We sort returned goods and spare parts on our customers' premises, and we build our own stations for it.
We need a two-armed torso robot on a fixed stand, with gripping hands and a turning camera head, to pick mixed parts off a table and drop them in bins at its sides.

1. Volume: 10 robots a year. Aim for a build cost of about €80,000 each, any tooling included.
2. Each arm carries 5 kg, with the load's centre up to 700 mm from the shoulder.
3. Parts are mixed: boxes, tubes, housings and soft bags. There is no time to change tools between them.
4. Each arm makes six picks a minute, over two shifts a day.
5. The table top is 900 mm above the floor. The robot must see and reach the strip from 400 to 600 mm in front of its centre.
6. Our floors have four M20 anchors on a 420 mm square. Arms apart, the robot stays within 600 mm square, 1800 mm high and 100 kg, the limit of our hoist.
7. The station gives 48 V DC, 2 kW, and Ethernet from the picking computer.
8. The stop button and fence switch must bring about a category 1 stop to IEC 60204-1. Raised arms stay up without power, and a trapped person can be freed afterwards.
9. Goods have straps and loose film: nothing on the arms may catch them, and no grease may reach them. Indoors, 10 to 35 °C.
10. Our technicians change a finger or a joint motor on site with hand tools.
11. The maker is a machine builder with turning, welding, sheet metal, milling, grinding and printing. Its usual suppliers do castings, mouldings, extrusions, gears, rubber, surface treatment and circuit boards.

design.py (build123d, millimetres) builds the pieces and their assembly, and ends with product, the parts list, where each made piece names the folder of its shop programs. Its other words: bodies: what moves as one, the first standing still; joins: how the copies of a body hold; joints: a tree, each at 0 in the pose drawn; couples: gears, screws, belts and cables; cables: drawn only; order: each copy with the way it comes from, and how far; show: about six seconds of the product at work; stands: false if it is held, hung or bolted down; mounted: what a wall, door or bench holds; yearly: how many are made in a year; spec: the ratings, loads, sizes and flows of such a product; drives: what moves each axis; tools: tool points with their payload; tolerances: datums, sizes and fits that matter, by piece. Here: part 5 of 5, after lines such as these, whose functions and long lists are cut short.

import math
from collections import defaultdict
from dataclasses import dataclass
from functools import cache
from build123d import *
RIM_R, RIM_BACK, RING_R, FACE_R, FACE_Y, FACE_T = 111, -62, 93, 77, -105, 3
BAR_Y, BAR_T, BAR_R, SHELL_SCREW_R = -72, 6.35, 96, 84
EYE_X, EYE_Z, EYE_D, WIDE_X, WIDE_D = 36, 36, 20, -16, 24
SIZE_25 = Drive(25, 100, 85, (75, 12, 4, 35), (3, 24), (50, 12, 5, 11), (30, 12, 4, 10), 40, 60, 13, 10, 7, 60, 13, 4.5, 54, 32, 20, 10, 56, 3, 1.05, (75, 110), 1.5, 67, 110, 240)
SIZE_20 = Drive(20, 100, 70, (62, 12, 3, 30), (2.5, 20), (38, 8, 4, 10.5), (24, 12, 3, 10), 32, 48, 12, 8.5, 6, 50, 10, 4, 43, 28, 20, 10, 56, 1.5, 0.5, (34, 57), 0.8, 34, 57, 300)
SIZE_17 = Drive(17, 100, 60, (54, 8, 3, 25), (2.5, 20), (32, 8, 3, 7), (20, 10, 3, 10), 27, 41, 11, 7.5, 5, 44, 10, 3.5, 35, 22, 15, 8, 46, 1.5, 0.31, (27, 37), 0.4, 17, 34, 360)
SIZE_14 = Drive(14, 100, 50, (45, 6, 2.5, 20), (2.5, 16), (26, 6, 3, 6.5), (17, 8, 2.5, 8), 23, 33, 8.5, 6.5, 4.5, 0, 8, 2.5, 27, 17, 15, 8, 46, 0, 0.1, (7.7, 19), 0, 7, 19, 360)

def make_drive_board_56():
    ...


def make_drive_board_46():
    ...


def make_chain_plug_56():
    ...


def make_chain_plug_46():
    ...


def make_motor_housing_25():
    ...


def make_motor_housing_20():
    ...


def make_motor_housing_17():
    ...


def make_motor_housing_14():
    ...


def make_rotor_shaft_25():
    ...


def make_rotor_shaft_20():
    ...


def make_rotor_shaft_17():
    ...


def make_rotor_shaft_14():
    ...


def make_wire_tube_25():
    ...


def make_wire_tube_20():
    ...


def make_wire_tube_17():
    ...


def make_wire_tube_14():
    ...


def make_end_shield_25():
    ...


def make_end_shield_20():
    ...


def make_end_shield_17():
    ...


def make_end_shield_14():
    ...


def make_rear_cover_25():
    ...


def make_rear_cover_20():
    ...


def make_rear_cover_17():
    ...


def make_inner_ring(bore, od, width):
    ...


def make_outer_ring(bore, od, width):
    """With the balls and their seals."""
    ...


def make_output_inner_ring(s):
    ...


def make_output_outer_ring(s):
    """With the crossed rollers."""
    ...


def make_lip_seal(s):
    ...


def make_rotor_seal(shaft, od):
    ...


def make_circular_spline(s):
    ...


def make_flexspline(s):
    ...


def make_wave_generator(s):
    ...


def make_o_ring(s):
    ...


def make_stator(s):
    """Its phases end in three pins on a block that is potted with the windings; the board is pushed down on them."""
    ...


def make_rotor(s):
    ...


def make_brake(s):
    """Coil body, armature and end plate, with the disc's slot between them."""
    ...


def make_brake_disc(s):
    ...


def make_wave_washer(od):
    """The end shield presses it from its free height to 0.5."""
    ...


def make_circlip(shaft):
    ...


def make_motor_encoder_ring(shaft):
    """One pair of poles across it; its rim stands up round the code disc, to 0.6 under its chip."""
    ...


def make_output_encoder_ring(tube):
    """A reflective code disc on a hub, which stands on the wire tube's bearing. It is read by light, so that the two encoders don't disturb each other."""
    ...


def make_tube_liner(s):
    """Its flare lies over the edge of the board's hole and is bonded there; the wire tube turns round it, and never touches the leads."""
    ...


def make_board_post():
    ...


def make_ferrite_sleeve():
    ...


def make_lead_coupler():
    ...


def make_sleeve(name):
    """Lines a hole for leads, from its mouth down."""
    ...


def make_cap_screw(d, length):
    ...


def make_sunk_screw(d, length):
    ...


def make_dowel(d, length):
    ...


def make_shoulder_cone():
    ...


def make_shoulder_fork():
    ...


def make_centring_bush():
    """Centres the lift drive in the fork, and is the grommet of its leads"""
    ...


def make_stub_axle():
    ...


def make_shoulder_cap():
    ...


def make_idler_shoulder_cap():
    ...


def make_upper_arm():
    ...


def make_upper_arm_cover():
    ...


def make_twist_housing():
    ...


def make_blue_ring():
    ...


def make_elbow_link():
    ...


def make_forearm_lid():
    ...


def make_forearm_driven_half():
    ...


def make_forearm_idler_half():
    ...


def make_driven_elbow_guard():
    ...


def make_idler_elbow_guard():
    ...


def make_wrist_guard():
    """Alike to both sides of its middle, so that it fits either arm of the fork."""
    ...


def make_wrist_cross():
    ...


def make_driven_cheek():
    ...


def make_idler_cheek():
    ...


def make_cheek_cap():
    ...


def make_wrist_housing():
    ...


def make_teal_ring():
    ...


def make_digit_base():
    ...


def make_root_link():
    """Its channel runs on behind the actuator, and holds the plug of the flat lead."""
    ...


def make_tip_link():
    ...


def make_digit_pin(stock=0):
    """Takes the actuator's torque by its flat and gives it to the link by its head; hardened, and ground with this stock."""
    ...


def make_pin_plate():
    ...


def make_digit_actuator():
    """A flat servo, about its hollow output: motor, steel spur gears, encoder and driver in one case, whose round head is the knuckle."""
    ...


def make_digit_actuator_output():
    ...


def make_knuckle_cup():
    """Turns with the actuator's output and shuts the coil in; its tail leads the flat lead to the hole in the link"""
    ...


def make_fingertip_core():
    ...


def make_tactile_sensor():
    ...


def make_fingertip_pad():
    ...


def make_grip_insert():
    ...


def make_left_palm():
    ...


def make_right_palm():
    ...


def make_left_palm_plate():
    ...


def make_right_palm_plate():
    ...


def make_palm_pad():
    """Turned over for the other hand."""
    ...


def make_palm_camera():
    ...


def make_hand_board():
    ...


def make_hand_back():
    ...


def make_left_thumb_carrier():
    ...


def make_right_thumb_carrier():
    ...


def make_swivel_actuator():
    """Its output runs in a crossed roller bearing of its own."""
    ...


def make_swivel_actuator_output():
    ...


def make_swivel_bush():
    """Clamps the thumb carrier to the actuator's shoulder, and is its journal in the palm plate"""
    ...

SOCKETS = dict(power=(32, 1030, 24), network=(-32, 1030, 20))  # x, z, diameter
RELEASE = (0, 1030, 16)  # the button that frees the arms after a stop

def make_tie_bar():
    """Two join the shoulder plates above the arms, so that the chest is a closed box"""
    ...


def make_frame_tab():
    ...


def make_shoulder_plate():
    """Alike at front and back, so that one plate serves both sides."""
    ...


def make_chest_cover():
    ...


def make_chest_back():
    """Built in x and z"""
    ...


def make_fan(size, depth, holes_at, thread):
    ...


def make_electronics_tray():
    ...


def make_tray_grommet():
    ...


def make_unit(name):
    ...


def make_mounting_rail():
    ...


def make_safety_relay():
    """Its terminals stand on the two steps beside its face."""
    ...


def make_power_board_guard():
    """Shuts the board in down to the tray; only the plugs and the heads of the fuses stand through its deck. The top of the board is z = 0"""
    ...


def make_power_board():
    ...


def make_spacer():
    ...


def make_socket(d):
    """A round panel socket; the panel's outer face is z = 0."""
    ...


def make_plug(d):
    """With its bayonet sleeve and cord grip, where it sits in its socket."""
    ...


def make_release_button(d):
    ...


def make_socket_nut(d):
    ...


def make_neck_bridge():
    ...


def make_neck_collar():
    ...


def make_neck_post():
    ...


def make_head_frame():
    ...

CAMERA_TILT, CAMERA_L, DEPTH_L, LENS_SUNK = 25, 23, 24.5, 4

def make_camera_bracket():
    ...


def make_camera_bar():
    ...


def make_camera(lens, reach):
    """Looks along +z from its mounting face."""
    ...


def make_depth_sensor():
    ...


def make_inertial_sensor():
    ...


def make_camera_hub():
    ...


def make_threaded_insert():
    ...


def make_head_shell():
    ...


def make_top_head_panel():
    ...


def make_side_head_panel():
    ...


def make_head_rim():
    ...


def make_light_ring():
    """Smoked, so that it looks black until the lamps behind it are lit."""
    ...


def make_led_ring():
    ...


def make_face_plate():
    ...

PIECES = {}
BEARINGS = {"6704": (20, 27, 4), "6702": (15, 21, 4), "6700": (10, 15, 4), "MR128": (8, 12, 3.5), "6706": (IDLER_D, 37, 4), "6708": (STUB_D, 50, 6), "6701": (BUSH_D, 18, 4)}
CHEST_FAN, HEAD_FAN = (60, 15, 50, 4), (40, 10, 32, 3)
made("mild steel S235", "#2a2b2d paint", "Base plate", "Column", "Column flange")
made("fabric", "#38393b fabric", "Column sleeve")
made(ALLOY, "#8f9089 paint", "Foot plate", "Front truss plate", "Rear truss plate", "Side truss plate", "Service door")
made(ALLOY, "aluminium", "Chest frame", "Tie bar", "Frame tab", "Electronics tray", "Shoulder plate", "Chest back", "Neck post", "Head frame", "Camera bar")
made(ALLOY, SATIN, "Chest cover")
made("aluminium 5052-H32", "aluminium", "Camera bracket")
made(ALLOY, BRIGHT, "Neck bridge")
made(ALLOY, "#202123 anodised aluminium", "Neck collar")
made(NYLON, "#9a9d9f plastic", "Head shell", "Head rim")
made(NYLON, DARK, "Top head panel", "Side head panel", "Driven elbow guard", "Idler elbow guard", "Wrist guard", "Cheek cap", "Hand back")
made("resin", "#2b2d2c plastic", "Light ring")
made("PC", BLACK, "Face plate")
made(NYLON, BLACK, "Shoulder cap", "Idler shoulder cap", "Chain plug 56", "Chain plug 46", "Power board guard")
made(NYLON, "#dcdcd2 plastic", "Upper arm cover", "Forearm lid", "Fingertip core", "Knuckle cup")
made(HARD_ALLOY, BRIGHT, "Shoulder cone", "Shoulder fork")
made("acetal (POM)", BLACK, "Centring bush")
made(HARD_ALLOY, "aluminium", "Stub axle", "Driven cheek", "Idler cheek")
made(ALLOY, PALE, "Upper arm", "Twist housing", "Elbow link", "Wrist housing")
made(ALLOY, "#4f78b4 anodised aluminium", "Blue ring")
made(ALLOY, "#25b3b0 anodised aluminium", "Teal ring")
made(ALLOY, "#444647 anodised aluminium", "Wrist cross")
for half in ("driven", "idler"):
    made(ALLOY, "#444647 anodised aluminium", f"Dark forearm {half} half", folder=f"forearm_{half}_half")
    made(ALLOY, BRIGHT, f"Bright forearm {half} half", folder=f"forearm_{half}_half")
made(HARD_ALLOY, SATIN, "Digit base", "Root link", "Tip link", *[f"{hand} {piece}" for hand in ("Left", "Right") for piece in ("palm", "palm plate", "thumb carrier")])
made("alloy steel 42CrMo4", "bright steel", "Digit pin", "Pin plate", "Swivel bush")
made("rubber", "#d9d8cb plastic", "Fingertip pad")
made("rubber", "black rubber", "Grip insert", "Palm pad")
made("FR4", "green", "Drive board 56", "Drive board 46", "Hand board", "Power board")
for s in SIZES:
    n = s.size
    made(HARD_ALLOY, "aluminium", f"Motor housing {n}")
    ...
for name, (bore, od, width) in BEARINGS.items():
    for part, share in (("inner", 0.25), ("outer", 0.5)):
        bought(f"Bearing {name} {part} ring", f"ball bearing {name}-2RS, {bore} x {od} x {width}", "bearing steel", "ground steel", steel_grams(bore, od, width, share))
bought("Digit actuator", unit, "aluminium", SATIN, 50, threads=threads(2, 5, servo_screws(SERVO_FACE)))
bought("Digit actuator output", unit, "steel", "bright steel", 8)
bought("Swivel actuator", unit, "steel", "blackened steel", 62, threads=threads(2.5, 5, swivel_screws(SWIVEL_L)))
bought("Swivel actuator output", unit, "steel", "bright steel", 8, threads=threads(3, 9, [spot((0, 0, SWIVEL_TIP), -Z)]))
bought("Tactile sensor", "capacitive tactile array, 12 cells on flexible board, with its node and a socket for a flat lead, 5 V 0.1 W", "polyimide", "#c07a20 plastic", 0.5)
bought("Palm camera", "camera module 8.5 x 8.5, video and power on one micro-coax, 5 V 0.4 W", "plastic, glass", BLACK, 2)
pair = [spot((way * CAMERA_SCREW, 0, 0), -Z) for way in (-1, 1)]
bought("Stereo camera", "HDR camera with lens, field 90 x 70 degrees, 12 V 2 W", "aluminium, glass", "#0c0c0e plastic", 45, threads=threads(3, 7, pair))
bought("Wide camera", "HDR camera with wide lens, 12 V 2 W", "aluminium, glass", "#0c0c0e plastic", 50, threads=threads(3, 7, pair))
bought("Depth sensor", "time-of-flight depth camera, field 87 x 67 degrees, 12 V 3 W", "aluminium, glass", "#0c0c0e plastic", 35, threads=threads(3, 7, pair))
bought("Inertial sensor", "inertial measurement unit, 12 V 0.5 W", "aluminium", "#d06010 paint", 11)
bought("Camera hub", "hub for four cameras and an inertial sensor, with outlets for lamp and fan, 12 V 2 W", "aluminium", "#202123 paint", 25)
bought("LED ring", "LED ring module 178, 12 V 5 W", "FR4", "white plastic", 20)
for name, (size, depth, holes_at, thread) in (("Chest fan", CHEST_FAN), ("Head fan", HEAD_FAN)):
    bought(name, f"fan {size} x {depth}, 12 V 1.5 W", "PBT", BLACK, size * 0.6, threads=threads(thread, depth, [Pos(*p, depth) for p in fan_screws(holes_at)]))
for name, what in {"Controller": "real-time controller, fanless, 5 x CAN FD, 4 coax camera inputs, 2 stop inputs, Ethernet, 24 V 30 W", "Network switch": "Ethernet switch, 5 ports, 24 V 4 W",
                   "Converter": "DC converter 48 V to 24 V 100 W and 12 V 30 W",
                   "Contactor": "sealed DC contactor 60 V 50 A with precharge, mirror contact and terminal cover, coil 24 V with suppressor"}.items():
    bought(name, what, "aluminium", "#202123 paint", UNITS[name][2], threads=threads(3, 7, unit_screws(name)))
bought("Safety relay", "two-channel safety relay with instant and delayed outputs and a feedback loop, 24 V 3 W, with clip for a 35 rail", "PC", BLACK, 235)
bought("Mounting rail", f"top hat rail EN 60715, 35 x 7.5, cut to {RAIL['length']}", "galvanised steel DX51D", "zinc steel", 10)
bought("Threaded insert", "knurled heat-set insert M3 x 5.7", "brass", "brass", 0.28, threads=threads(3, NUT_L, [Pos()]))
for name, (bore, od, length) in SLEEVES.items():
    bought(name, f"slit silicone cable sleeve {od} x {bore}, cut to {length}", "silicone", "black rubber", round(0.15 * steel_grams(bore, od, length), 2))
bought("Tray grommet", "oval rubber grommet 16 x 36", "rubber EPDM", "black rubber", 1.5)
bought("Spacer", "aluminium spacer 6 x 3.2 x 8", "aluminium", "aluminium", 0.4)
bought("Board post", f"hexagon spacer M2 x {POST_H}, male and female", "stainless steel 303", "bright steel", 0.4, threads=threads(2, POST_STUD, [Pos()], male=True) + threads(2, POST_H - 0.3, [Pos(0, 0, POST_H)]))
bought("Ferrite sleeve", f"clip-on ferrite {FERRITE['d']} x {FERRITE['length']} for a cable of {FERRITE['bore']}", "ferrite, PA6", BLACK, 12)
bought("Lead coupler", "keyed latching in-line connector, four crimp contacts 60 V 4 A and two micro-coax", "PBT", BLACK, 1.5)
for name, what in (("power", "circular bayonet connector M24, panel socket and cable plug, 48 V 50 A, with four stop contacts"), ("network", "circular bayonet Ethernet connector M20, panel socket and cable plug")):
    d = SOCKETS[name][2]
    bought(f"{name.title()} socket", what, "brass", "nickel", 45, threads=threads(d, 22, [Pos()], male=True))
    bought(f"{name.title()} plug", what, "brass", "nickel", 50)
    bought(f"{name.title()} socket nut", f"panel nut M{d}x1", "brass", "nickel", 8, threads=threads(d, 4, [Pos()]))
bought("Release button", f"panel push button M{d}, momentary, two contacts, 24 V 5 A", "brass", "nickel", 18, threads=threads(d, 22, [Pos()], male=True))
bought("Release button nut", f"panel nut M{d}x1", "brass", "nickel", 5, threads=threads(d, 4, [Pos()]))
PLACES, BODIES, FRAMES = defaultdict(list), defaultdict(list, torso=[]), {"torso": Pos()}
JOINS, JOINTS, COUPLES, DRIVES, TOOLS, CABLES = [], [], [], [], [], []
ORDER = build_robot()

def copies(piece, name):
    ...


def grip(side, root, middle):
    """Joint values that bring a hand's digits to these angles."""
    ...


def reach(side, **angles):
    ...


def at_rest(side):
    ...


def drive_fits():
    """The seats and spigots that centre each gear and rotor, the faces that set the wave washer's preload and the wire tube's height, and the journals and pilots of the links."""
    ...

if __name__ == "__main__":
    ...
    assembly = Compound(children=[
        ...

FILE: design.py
        *copies(make_tie_bar(), "Tie bar"),  # Tie bar
        *copies(make_frame_tab(), "Frame tab"),  # Frame tab
        *copies(make_electronics_tray(), "Electronics tray"),  # Electronics tray
        *copies(make_shoulder_plate(), "Shoulder plate"),  # Shoulder plate
        *copies(make_chest_back(), "Chest back"),  # Chest back
        *copies(make_neck_post(), "Neck post"),  # Neck post
        *copies(make_head_frame(), "Head frame"),  # Head frame
        *copies(make_camera_bar(), "Camera bar"),  # Camera bar
        *copies(make_chest_cover(), "Chest cover"),  # Chest cover
        *copies(make_neck_bridge(), "Neck bridge"),  # Neck bridge
        *copies(make_neck_collar(), "Neck collar"),  # Neck collar
        *copies(make_head_shell(), "Head shell"),  # Head shell
        *copies(make_head_rim(), "Head rim"),  # Head rim
        *copies(make_top_head_panel(), "Top head panel"),  # Top head panel
        *copies(make_side_head_panel(), "Side head panel"),  # Side head panel
        *copies(make_driven_elbow_guard(), "Driven elbow guard"),  # Driven elbow guard
        *copies(make_idler_elbow_guard(), "Idler elbow guard"),  # Idler elbow guard
        *copies(make_wrist_guard(), "Wrist guard"),  # Wrist guard
        *copies(make_cheek_cap(), "Cheek cap"),  # Cheek cap
        *copies(make_hand_back(), "Hand back"),  # Hand back
        *copies(make_light_ring(), "Light ring"),  # Light ring
        *copies(make_face_plate(), "Face plate"),  # Face plate
        *copies(make_shoulder_cap(), "Shoulder cap"),  # Shoulder cap
        *copies(make_idler_shoulder_cap(), "Idler shoulder cap"),  # Idler shoulder cap
        *copies(make_chain_plug_56(), "Chain plug 56"),  # Chain plug 56
        *copies(make_chain_plug_46(), "Chain plug 46"),  # Chain plug 46
        *copies(make_power_board_guard(), "Power board guard"),  # Power board guard
        *copies(make_knuckle_cup(), "Knuckle cup"),  # Knuckle cup
        *copies(make_camera_bracket(), "Camera bracket"),  # Camera bracket
        *copies(make_upper_arm_cover(), "Upper arm cover"),  # Upper arm cover
        *copies(make_forearm_lid(), "Forearm lid"),  # Forearm lid
        *copies(make_fingertip_core(), "Fingertip core"),  # Fingertip core
        *copies(make_shoulder_cone(), "Shoulder cone"),  # Shoulder cone
        *copies(make_shoulder_fork(), "Shoulder fork"),  # Shoulder fork
        *copies(make_centring_bush(), "Centring bush"),  # Centring bush
        *copies(make_stub_axle(), "Stub axle"),  # Stub axle
        *copies(make_driven_cheek(), "Driven cheek"),  # Driven cheek
        *copies(make_idler_cheek(), "Idler cheek"),  # Idler cheek
        *copies(make_upper_arm(), "Upper arm"),  # Upper arm
        *copies(make_twist_housing(), "Twist housing"),  # Twist housing
        *copies(make_elbow_link(), "Elbow link"),  # Elbow link
        *copies(make_wrist_housing(), "Wrist housing"),  # Wrist housing
        *copies(make_blue_ring(), "Blue ring"),  # Blue ring
        *copies(make_teal_ring(), "Teal ring"),  # Teal ring
        *copies(make_wrist_cross(), "Wrist cross"),  # Wrist cross
        *copies(make_forearm_driven_half(), "Dark forearm driven half"),  # Dark forearm driven half
        *copies(make_forearm_driven_half(), "Bright forearm driven half"),  # Bright forearm driven half
        *copies(make_forearm_idler_half(), "Dark forearm idler half"),  # Dark forearm idler half
        *copies(make_forearm_idler_half(), "Bright forearm idler half"),  # Bright forearm idler half
        *copies(make_digit_base(), "Digit base"),  # Digit base
        *copies(make_root_link(), "Root link"),  # Root link
        *copies(make_tip_link(), "Tip link"),  # Tip link
        *copies(make_left_palm(), "Left palm"),  # Left palm
        *copies(make_left_palm_plate(), "Left palm plate"),  # Left palm plate
        *copies(make_left_thumb_carrier(), "Left thumb carrier"),  # Left thumb carrier
        *copies(make_right_palm(), "Right palm"),  # Right palm
        *copies(make_right_palm_plate(), "Right palm plate"),  # Right palm plate
        *copies(make_right_thumb_carrier(), "Right thumb carrier"),  # Right thumb carrier
        *copies(make_digit_pin(), "Digit pin"),  # Digit pin
        *copies(make_pin_plate(), "Pin plate"),  # Pin plate
        *copies(make_swivel_bush(), "Swivel bush"),  # Swivel bush
        *copies(make_fingertip_pad(), "Fingertip pad"),  # Fingertip pad
        *copies(make_grip_insert(), "Grip insert"),  # Grip insert
        *copies(make_palm_pad(), "Palm pad"),  # Palm pad
        *copies(make_drive_board_56(), "Drive board 56"),  # Drive board 56
        *copies(make_drive_board_46(), "Drive board 46"),  # Drive board 46
        *copies(make_hand_board(), "Hand board"),  # Hand board
        *copies(make_power_board(), "Power board"),  # Power board
        *copies(make_motor_housing_25(), "Motor housing 25"),  # Motor housing 25
        *copies(make_end_shield_25(), "End shield 25"),  # End shield 25
        *copies(make_rotor_shaft_25(), "Rotor shaft 25"),  # Rotor shaft 25
        *copies(make_wire_tube_25(), "Wire tube 25"),  # Wire tube 25
        *copies(make_circular_spline(SIZE_25), "Circular spline 25"),  # Circular spline 25
        *copies(make_flexspline(SIZE_25), "Flexspline 25"),  # Flexspline 25
        *copies(make_wave_generator(SIZE_25), "Wave generator 25"),  # Wave generator 25
        *copies(make_output_inner_ring(SIZE_25), "Output bearing inner ring 25"),  # Output bearing inner ring 25
        *copies(make_output_outer_ring(SIZE_25), "Output bearing outer ring 25"),  # Output bearing outer ring 25
        *copies(make_lip_seal(SIZE_25), "Lip seal 25"),  # Lip seal 25
        *copies(make_o_ring(SIZE_25), "O-ring 25"),  # O-ring 25
        *copies(make_stator(SIZE_25), "Stator 25"),  # Stator 25
        *copies(make_tube_liner(SIZE_25), "Tube liner 25"),  # Tube liner 25
        *copies(make_rotor(SIZE_25), "Rotor 25"),  # Rotor 25
        *copies(make_rear_cover_25(), "Rear cover 25"),  # Rear cover 25
        *copies(make_brake(SIZE_25), "Brake 25"),  # Brake 25
        *copies(make_brake_disc(SIZE_25), "Brake disc 25"),  # Brake disc 25
        *copies(make_rotor_seal(20, 27), "Rotor seal 20"),  # Rotor seal 20
        *copies(make_wave_washer(27), "Wave washer 27"),  # Wave washer 27
        *copies(make_circlip(10), "Circlip 10"),  # Circlip 10
        *copies(make_motor_encoder_ring(20), "Motor encoder ring 20"),  # Motor encoder ring 20
        *copies(make_output_encoder_ring(10), "Output encoder ring 10"),  # Output encoder ring 10
        *copies(make_motor_housing_20(), "Motor housing 20"),  # Motor housing 20
        *copies(make_end_shield_20(), "End shield 20"),  # End shield 20
        *copies(make_rotor_shaft_20(), "Rotor shaft 20"),  # Rotor shaft 20
        *copies(make_wire_tube_20(), "Wire tube 20"),  # Wire tube 20
        *copies(make_circular_spline(SIZE_20), "Circular spline 20"),  # Circular spline 20
        *copies(make_flexspline(SIZE_20), "Flexspline 20"),  # Flexspline 20
        *copies(make_wave_generator(SIZE_20), "Wave generator 20"),  # Wave generator 20
        *copies(make_output_inner_ring(SIZE_20), "Output bearing inner ring 20"),  # Output bearing inner ring 20
        *copies(make_output_outer_ring(SIZE_20), "Output bearing outer ring 20"),  # Output bearing outer ring 20
        *copies(make_lip_seal(SIZE_20), "Lip seal 20"),  # Lip seal 20
        *copies(make_o_ring(SIZE_20), "O-ring 20"),  # O-ring 20
        *copies(make_stator(SIZE_20), "Stator 20"),  # Stator 20
        *copies(make_tube_liner(SIZE_20), "Tube liner 20"),  # Tube liner 20
        *copies(make_rotor(SIZE_20), "Rotor 20"),  # Rotor 20
        *copies(make_rear_cover_20(), "Rear cover 20"),  # Rear cover 20
        *copies(make_brake(SIZE_20), "Brake 20"),  # Brake 20
        *copies(make_brake_disc(SIZE_20), "Brake disc 20"),  # Brake disc 20
        *copies(make_motor_housing_17(), "Motor housing 17"),  # Motor housing 17
        *copies(make_end_shield_17(), "End shield 17"),  # End shield 17
        *copies(make_rotor_shaft_17(), "Rotor shaft 17"),  # Rotor shaft 17
        *copies(make_wire_tube_17(), "Wire tube 17"),  # Wire tube 17
        *copies(make_circular_spline(SIZE_17), "Circular spline 17"),  # Circular spline 17
        *copies(make_flexspline(SIZE_17), "Flexspline 17"),  # Flexspline 17
        *copies(make_wave_generator(SIZE_17), "Wave generator 17"),  # Wave generator 17
        *copies(make_output_inner_ring(SIZE_17), "Output bearing inner ring 17"),  # Output bearing inner ring 17
        *copies(make_output_outer_ring(SIZE_17), "Output bearing outer ring 17"),  # Output bearing outer ring 17
        *copies(make_lip_seal(SIZE_17), "Lip seal 17"),  # Lip seal 17
        *copies(make_o_ring(SIZE_17), "O-ring 17"),  # O-ring 17
        *copies(make_stator(SIZE_17), "Stator 17"),  # Stator 17
        *copies(make_tube_liner(SIZE_17), "Tube liner 17"),  # Tube liner 17
        *copies(make_rotor(SIZE_17), "Rotor 17"),  # Rotor 17
        *copies(make_rear_cover_17(), "Rear cover 17"),  # Rear cover 17
        *copies(make_brake(SIZE_17), "Brake 17"),  # Brake 17
        *copies(make_brake_disc(SIZE_17), "Brake disc 17"),  # Brake disc 17
        *copies(make_rotor_seal(15, 21), "Rotor seal 15"),  # Rotor seal 15
        *copies(make_wave_washer(21), "Wave washer 21"),  # Wave washer 21
        *copies(make_circlip(8), "Circlip 8"),  # Circlip 8
        *copies(make_motor_encoder_ring(15), "Motor encoder ring 15"),  # Motor encoder ring 15
        *copies(make_output_encoder_ring(8), "Output encoder ring 8"),  # Output encoder ring 8
        *copies(make_motor_housing_14(), "Motor housing 14"),  # Motor housing 14
        *copies(make_end_shield_14(), "End shield 14"),  # End shield 14
        *copies(make_rotor_shaft_14(), "Rotor shaft 14"),  # Rotor shaft 14
        *copies(make_wire_tube_14(), "Wire tube 14"),  # Wire tube 14
        *copies(make_circular_spline(SIZE_14), "Circular spline 14"),  # Circular spline 14
        *copies(make_flexspline(SIZE_14), "Flexspline 14"),  # Flexspline 14
        *copies(make_wave_generator(SIZE_14), "Wave generator 14"),  # Wave generator 14
        *copies(make_output_inner_ring(SIZE_14), "Output bearing inner ring 14"),  # Output bearing inner ring 14
        *copies(make_output_outer_ring(SIZE_14), "Output bearing outer ring 14"),  # Output bearing outer ring 14
        *copies(make_lip_seal(SIZE_14), "Lip seal 14"),  # Lip seal 14
        *copies(make_o_ring(SIZE_14), "O-ring 14"),  # O-ring 14
        *copies(make_stator(SIZE_14), "Stator 14"),  # Stator 14
        *copies(make_tube_liner(SIZE_14), "Tube liner 14"),  # Tube liner 14
        *copies(make_rotor(SIZE_14), "Rotor 14"),  # Rotor 14
        *copies(make_inner_ring(*BEARINGS["6704"]), "Bearing 6704 inner ring"),  # Bearing 6704 inner ring
        *copies(make_outer_ring(*BEARINGS["6704"]), "Bearing 6704 outer ring"),  # Bearing 6704 outer ring
        *copies(make_inner_ring(*BEARINGS["6702"]), "Bearing 6702 inner ring"),  # Bearing 6702 inner ring
        *copies(make_outer_ring(*BEARINGS["6702"]), "Bearing 6702 outer ring"),  # Bearing 6702 outer ring
        *copies(make_inner_ring(*BEARINGS["6700"]), "Bearing 6700 inner ring"),  # Bearing 6700 inner ring
        *copies(make_outer_ring(*BEARINGS["6700"]), "Bearing 6700 outer ring"),  # Bearing 6700 outer ring
        *copies(make_inner_ring(*BEARINGS["MR128"]), "Bearing MR128 inner ring"),  # Bearing MR128 inner ring
        *copies(make_outer_ring(*BEARINGS["MR128"]), "Bearing MR128 outer ring"),  # Bearing MR128 outer ring
        *copies(make_inner_ring(*BEARINGS["6706"]), "Bearing 6706 inner ring"),  # Bearing 6706 inner ring
        *copies(make_outer_ring(*BEARINGS["6706"]), "Bearing 6706 outer ring"),  # Bearing 6706 outer ring
        *copies(make_inner_ring(*BEARINGS["6708"]), "Bearing 6708 inner ring"),  # Bearing 6708 inner ring
        *copies(make_outer_ring(*BEARINGS["6708"]), "Bearing 6708 outer ring"),  # Bearing 6708 outer ring
        *copies(make_inner_ring(*BEARINGS["6701"]), "Bearing 6701 inner ring"),  # Bearing 6701 inner ring
        *copies(make_outer_ring(*BEARINGS["6701"]), "Bearing 6701 outer ring"),  # Bearing 6701 outer ring
        *copies(make_digit_actuator(), "Digit actuator"),  # Digit actuator

        *copies(make_digit_actuator_output(), "Digit actuator output"),  # Digit actuator output
        *copies(make_swivel_actuator(), "Swivel actuator"),  # Swivel actuator
        *copies(make_swivel_actuator_output(), "Swivel actuator output"),  # Swivel actuator output
        *copies(make_tactile_sensor(), "Tactile sensor"),  # Tactile sensor
        *copies(make_palm_camera(), "Palm camera"),  # Palm camera
        *copies(make_camera(EYE_D - 2, CAMERA_L), "Stereo camera"),  # Stereo camera
        *copies(make_camera(WIDE_D - 1, BAR_Y - FACE_Y - 0.5), "Wide camera"),  # Wide camera
        *copies(make_depth_sensor(), "Depth sensor"),  # Depth sensor
        *copies(make_inertial_sensor(), "Inertial sensor"),  # Inertial sensor
        *copies(make_camera_hub(), "Camera hub"),  # Camera hub
        *copies(make_led_ring(), "LED ring"),  # LED ring
        *copies(make_fan(*CHEST_FAN), "Chest fan"),  # Chest fan
        *copies(make_fan(*HEAD_FAN), "Head fan"),  # Head fan
        *copies(make_unit("Controller"), "Controller"),  # Controller
        *copies(make_unit("Network switch"), "Network switch"),  # Network switch
        *copies(make_unit("Converter"), "Converter"),  # Converter
        *copies(make_safety_relay(), "Safety relay"),  # Safety relay
        *copies(make_mounting_rail(), "Mounting rail"),  # Mounting rail
        *copies(make_board_post(), "Board post"),  # Board post
        *copies(make_ferrite_sleeve(), "Ferrite sleeve"),  # Ferrite sleeve
        *copies(make_lead_coupler(), "Lead coupler"),  # Lead coupler
        *copies(make_unit("Contactor"), "Contactor"),  # Contactor
        *copies(make_threaded_insert(), "Threaded insert"),  # Threaded insert
        *copies(make_sleeve("Harness sleeve"), "Harness sleeve"),  # Harness sleeve
        *copies(make_sleeve("Eye sleeve"), "Eye sleeve"),  # Eye sleeve
        *copies(make_sleeve("Cover sleeve"), "Cover sleeve"),  # Cover sleeve
        *copies(make_sleeve("Lead sleeve"), "Lead sleeve"),  # Lead sleeve
        *copies(make_sleeve("Palm sleeve"), "Palm sleeve"),  # Palm sleeve
        *copies(make_tray_grommet(), "Tray grommet"),  # Tray grommet
        *copies(make_spacer(), "Spacer"),  # Spacer
        *copies(make_socket(SOCKETS["power"][2]), "Power socket"),  # Power socket
        *copies(make_plug(SOCKETS["power"][2]), "Power plug"),  # Power plug
        *copies(make_socket_nut(SOCKETS["power"][2]), "Power socket nut"),  # Power socket nut
        *copies(make_socket(SOCKETS["network"][2]), "Network socket"),  # Network socket
        *copies(make_plug(SOCKETS["network"][2]), "Network plug"),  # Network plug
        *copies(make_socket_nut(SOCKETS["network"][2]), "Network socket nut"),  # Network socket nut
        *copies(make_release_button(RELEASE[2]), "Release button"),  # Release button
        *copies(make_socket_nut(RELEASE[2]), "Release button nut"),  # Release button nut
        *copies(make_cap_screw(8, 25), "Cap screw M8x25"),  # Cap screw M8x25
        *copies(make_cap_screw(3, 12), "Cap screw M3x12"),  # Cap screw M3x12
        *copies(make_cap_screw(3, 16), "Cap screw M3x16"),  # Cap screw M3x16
        *copies(make_cap_screw(3, 10), "Cap screw M3x10"),  # Cap screw M3x10
        *copies(make_cap_screw(5, 16), "Cap screw M5x16"),  # Cap screw M5x16
        *copies(make_dowel(4, 12), "Dowel 4x12"),  # Dowel 4x12
        *copies(make_cap_screw(4, 10), "Cap screw M4x10"),  # Cap screw M4x10
        *copies(make_sunk_screw(2, 14), "Sunk screw M2x14"),  # Sunk screw M2x14
        *copies(make_cap_screw(4, 35), "Cap screw M4x35"),  # Cap screw M4x35
        *copies(make_cap_screw(2, 6), "Cap screw M2x6"),  # Cap screw M2x6
        *copies(make_cap_screw(2.5, 10), "Cap screw M2.5x10"),  # Cap screw M2.5x10
        *copies(make_sunk_screw(5, 16), "Sunk screw M5x16"),  # Sunk screw M5x16
        *copies(make_cap_screw(3, 6), "Cap screw M3x6"),  # Cap screw M3x6
        *copies(make_cap_screw(3, 8), "Cap screw M3x8"),  # Cap screw M3x8
        *copies(make_cap_screw(3, 30), "Cap screw M3x30"),  # Cap screw M3x30
        *copies(make_cap_screw(4, 12), "Cap screw M4x12"),  # Cap screw M4x12
        *copies(make_sunk_screw(3, 8), "Sunk screw M3x8"),  # Sunk screw M3x8
        *copies(make_sunk_screw(3, 10), "Sunk screw M3x10"),  # Sunk screw M3x10
        *copies(make_sunk_screw(4, 16), "Sunk screw M4x16"),  # Sunk screw M4x16
        *copies(make_dowel(3, 10), "Dowel 3x10"),  # Dowel 3x10
        *copies(make_dowel(3, 8), "Dowel 3x8"),  # Dowel 3x8
        *copies(make_dowel(3, 24), "Dowel 3x24"),  # Dowel 3x24
        *copies(make_dowel(2.5, 20), "Dowel 2.5x20"),  # Dowel 2.5x20
        *copies(make_dowel(2.5, 16), "Dowel 2.5x16"),  # Dowel 2.5x16
        *copies(make_dowel(6, 20), "Dowel 6x20"),  # Dowel 6x20
        *copies(make_cap_screw(3, 25), "Cap screw M3x25"),  # Cap screw M3x25
        *copies(make_sunk_screw(3, 12), "Sunk screw M3x12"),  # Sunk screw M3x12
        *copies(make_cap_screw(5, 20), "Cap screw M5x20"),  # Cap screw M5x20
        *copies(make_cap_screw(2.5, 8), "Cap screw M2.5x8"),  # Cap screw M2.5x8
        *copies(make_sunk_screw(2, 10), "Sunk screw M2x10"),  # Sunk screw M2x10
        *copies(make_cap_screw(2.5, 20), "Cap screw M2.5x20"),  # Cap screw M2.5x20
        *copies(make_sunk_screw(3, 6), "Sunk screw M3x6"),  # Sunk screw M3x6
        *copies(make_sunk_screw(4, 12), "Sunk screw M4x12"),  # Sunk screw M4x12
        *copies(make_cap_screw(2.5, 25), "Cap screw M2.5x25"),  # Cap screw M2.5x25
        *copies(make_sunk_screw(2, 4), "Sunk screw M2x4"),  # Sunk screw M2x4
        *copies(make_sunk_screw(2, 6), "Sunk screw M2x6"),  # Sunk screw M2x6
        *copies(make_sunk_screw(2.5, 6), "Sunk screw M2.5x6"),  # Sunk screw M2.5x6
        *copies(make_cap_screw(2, 25), "Cap screw M2x25"),  # Cap screw M2x25
        *copies(make_cap_screw(2, 5), "Cap screw M2x5"),  # Cap screw M2x5
        *copies(make_sunk_screw(2.5, 8), "Sunk screw M2.5x8"),  # Sunk screw M2.5x8
        *copies(make_cap_screw(6, 25), "Cap screw M6x25"),  # Cap screw M6x25
        *copies(make_cap_screw(5, 14), "Cap screw M5x14"),  # Cap screw M5x14
        *copies(make_cap_screw(3, 14), "Cap screw M3x14"),  # Cap screw M3x14
        *copies(make_cap_screw(4, 16), "Cap screw M4x16"),  # Cap screw M4x16
        *copies(make_cap_screw(4, 8), "Cap screw M4x8"),  # Cap screw M4x8
        *copies(make_cap_screw(4, 6), "Cap screw M4x6"),  # Cap screw M4x6
        *copies(make_sunk_screw(4, 10), "Sunk screw M4x10"),  # Sunk screw M4x10
    ])

product = {
    "name": "Dual-arm torso picking robot",
    "yearly": 10,
    "pieces": {name: entry for name, entry in PIECES.items() if PLACES[name]},
    "bodies": dict(BODIES),
    "joins": JOINS,
    "joints": JOINTS,
    "couples": COUPLES,
    "drives": DRIVES,
    "tools": TOOLS,
    # 48 V, 40 A: from the supply by the power socket to the power board, out through two contactors in series and back as the drives' rail; the board smooths it and fuses the branches.
    #   The supply stands apart; it is an isolated one with a 40 A breaker. After it come a diode, a battery module of 48 V, 20 A and 100 Wh, and a clamp that burns the braking energy.
    #   A relay ahead of the diode opens both stop channels when the supply fails; the battery then feeds only the converter. The shell of the power plug earths the frame, on a seat left bare.
    #   Left arm and right arm, 15 A each: a tail to the swing drive, and a chain from board to board (lift, twist, elbow, pitch, yaw, roll), with leads, sockets and copper for the whole 15 A.
    #   Neck, 5 A: the same leads to the neck's drive board.
    #   Left hand and right hand, 4 A each: a lead of its own through the arm. Only the converter, 5 A, is fed ahead of the contactors.
    # Each drive board has the bridge for its motor (three pins on the stator; 18 A peak on the shoulder, 7 A on the wrist), the switch for its brake (pair; 24 V mean, 0.25 A),
    #   the input for the thermistor, a Hall chip for the motor's magnet and an optical chip for the output's code disc.
    # Five CAN FD buses run from the controller: one to each arm, one to each hand, one to the neck. A 120 ohm plug in the spare socket ends each at the swing, roll and neck drives.
    # 48 V in each hand, 2 A rated: from the hand board by four leads, fused at 1.5 A, to the seven actuators, which have their own drivers and encoders and feed the tactile sensors.
    # The palm cameras take their 5 V from the controller, and send their video to it, on a micro-coax each.
    # 24 V, 4 A: from the converter to the controller, the network switch, the safety relay and the release button.
    # 12 V, 2.5 A: from the converter to the chest fan, and by the controller and the head cable to the camera hub: cameras, inertial sensor, LED ring and head fan.
    # The stop button and the fence switch come in by the power socket to the safety relay. Its instant outputs tell the controller, which slows the arms to rest; 0.5 s later its delayed outputs
    #   drop both contactors, all 29 drives are dead, and the brakes close. It resets only if both mirror contacts have closed. Wrist roll, neck and digits have no brake, and can be pushed aside.
    # 24 V, fused at 2 A: after a stop the release button, while it is held, feeds the third core of the bus leads. On each drive board that reaches only the logic and the brake; a diode keeps it
    #   from the bridge. The controller opens one brake at a time, for 50 ms: 0.9 A with fifteen boards at 1 W, and 23 V at the brake.
    "cables": CABLES,
    "order": ORDER,
    "tolerances": drive_fits(),
    "stands": False,
    "mounted": ["Base plate-1"],
    "spec": {"grams": 90000, "volts": 48, "watts": 2000},  # estimated: 35 kg above the column, and the stand
    "show": [
        {"move": reach("right", swing=20, lift=12, twist=-25, elbow=62, pitch=-50, yaw=15, roll=70) | {"neck": 10}, "seconds": 1.2},
        {"move": grip("right", 5, 35), "seconds": 0.5},
        {"move": reach("right", swing=5, lift=45, twist=40, elbow=75, pitch=-55, yaw=-25, roll=0) | reach("left", swing=20, lift=12, twist=-25, elbow=62, pitch=-50, yaw=15, roll=70) | {"neck": 45}, "seconds": 1.3},
        {"move": grip("right", -55, 10) | grip("left", 5, 35), "seconds": 0.5},
        {"move": reach("left", swing=5, lift=45, twist=40, elbow=75, pitch=-55, yaw=-25, roll=0) | {"neck": 80, "right thumb swivel": 150}, "seconds": 1.2},
        {"move": grip("left", -55, 10), "seconds": 0.4},
        {"move": at_rest("left") | at_rest("right") | {"neck": 0}, "seconds": 1.2},
    ],
}
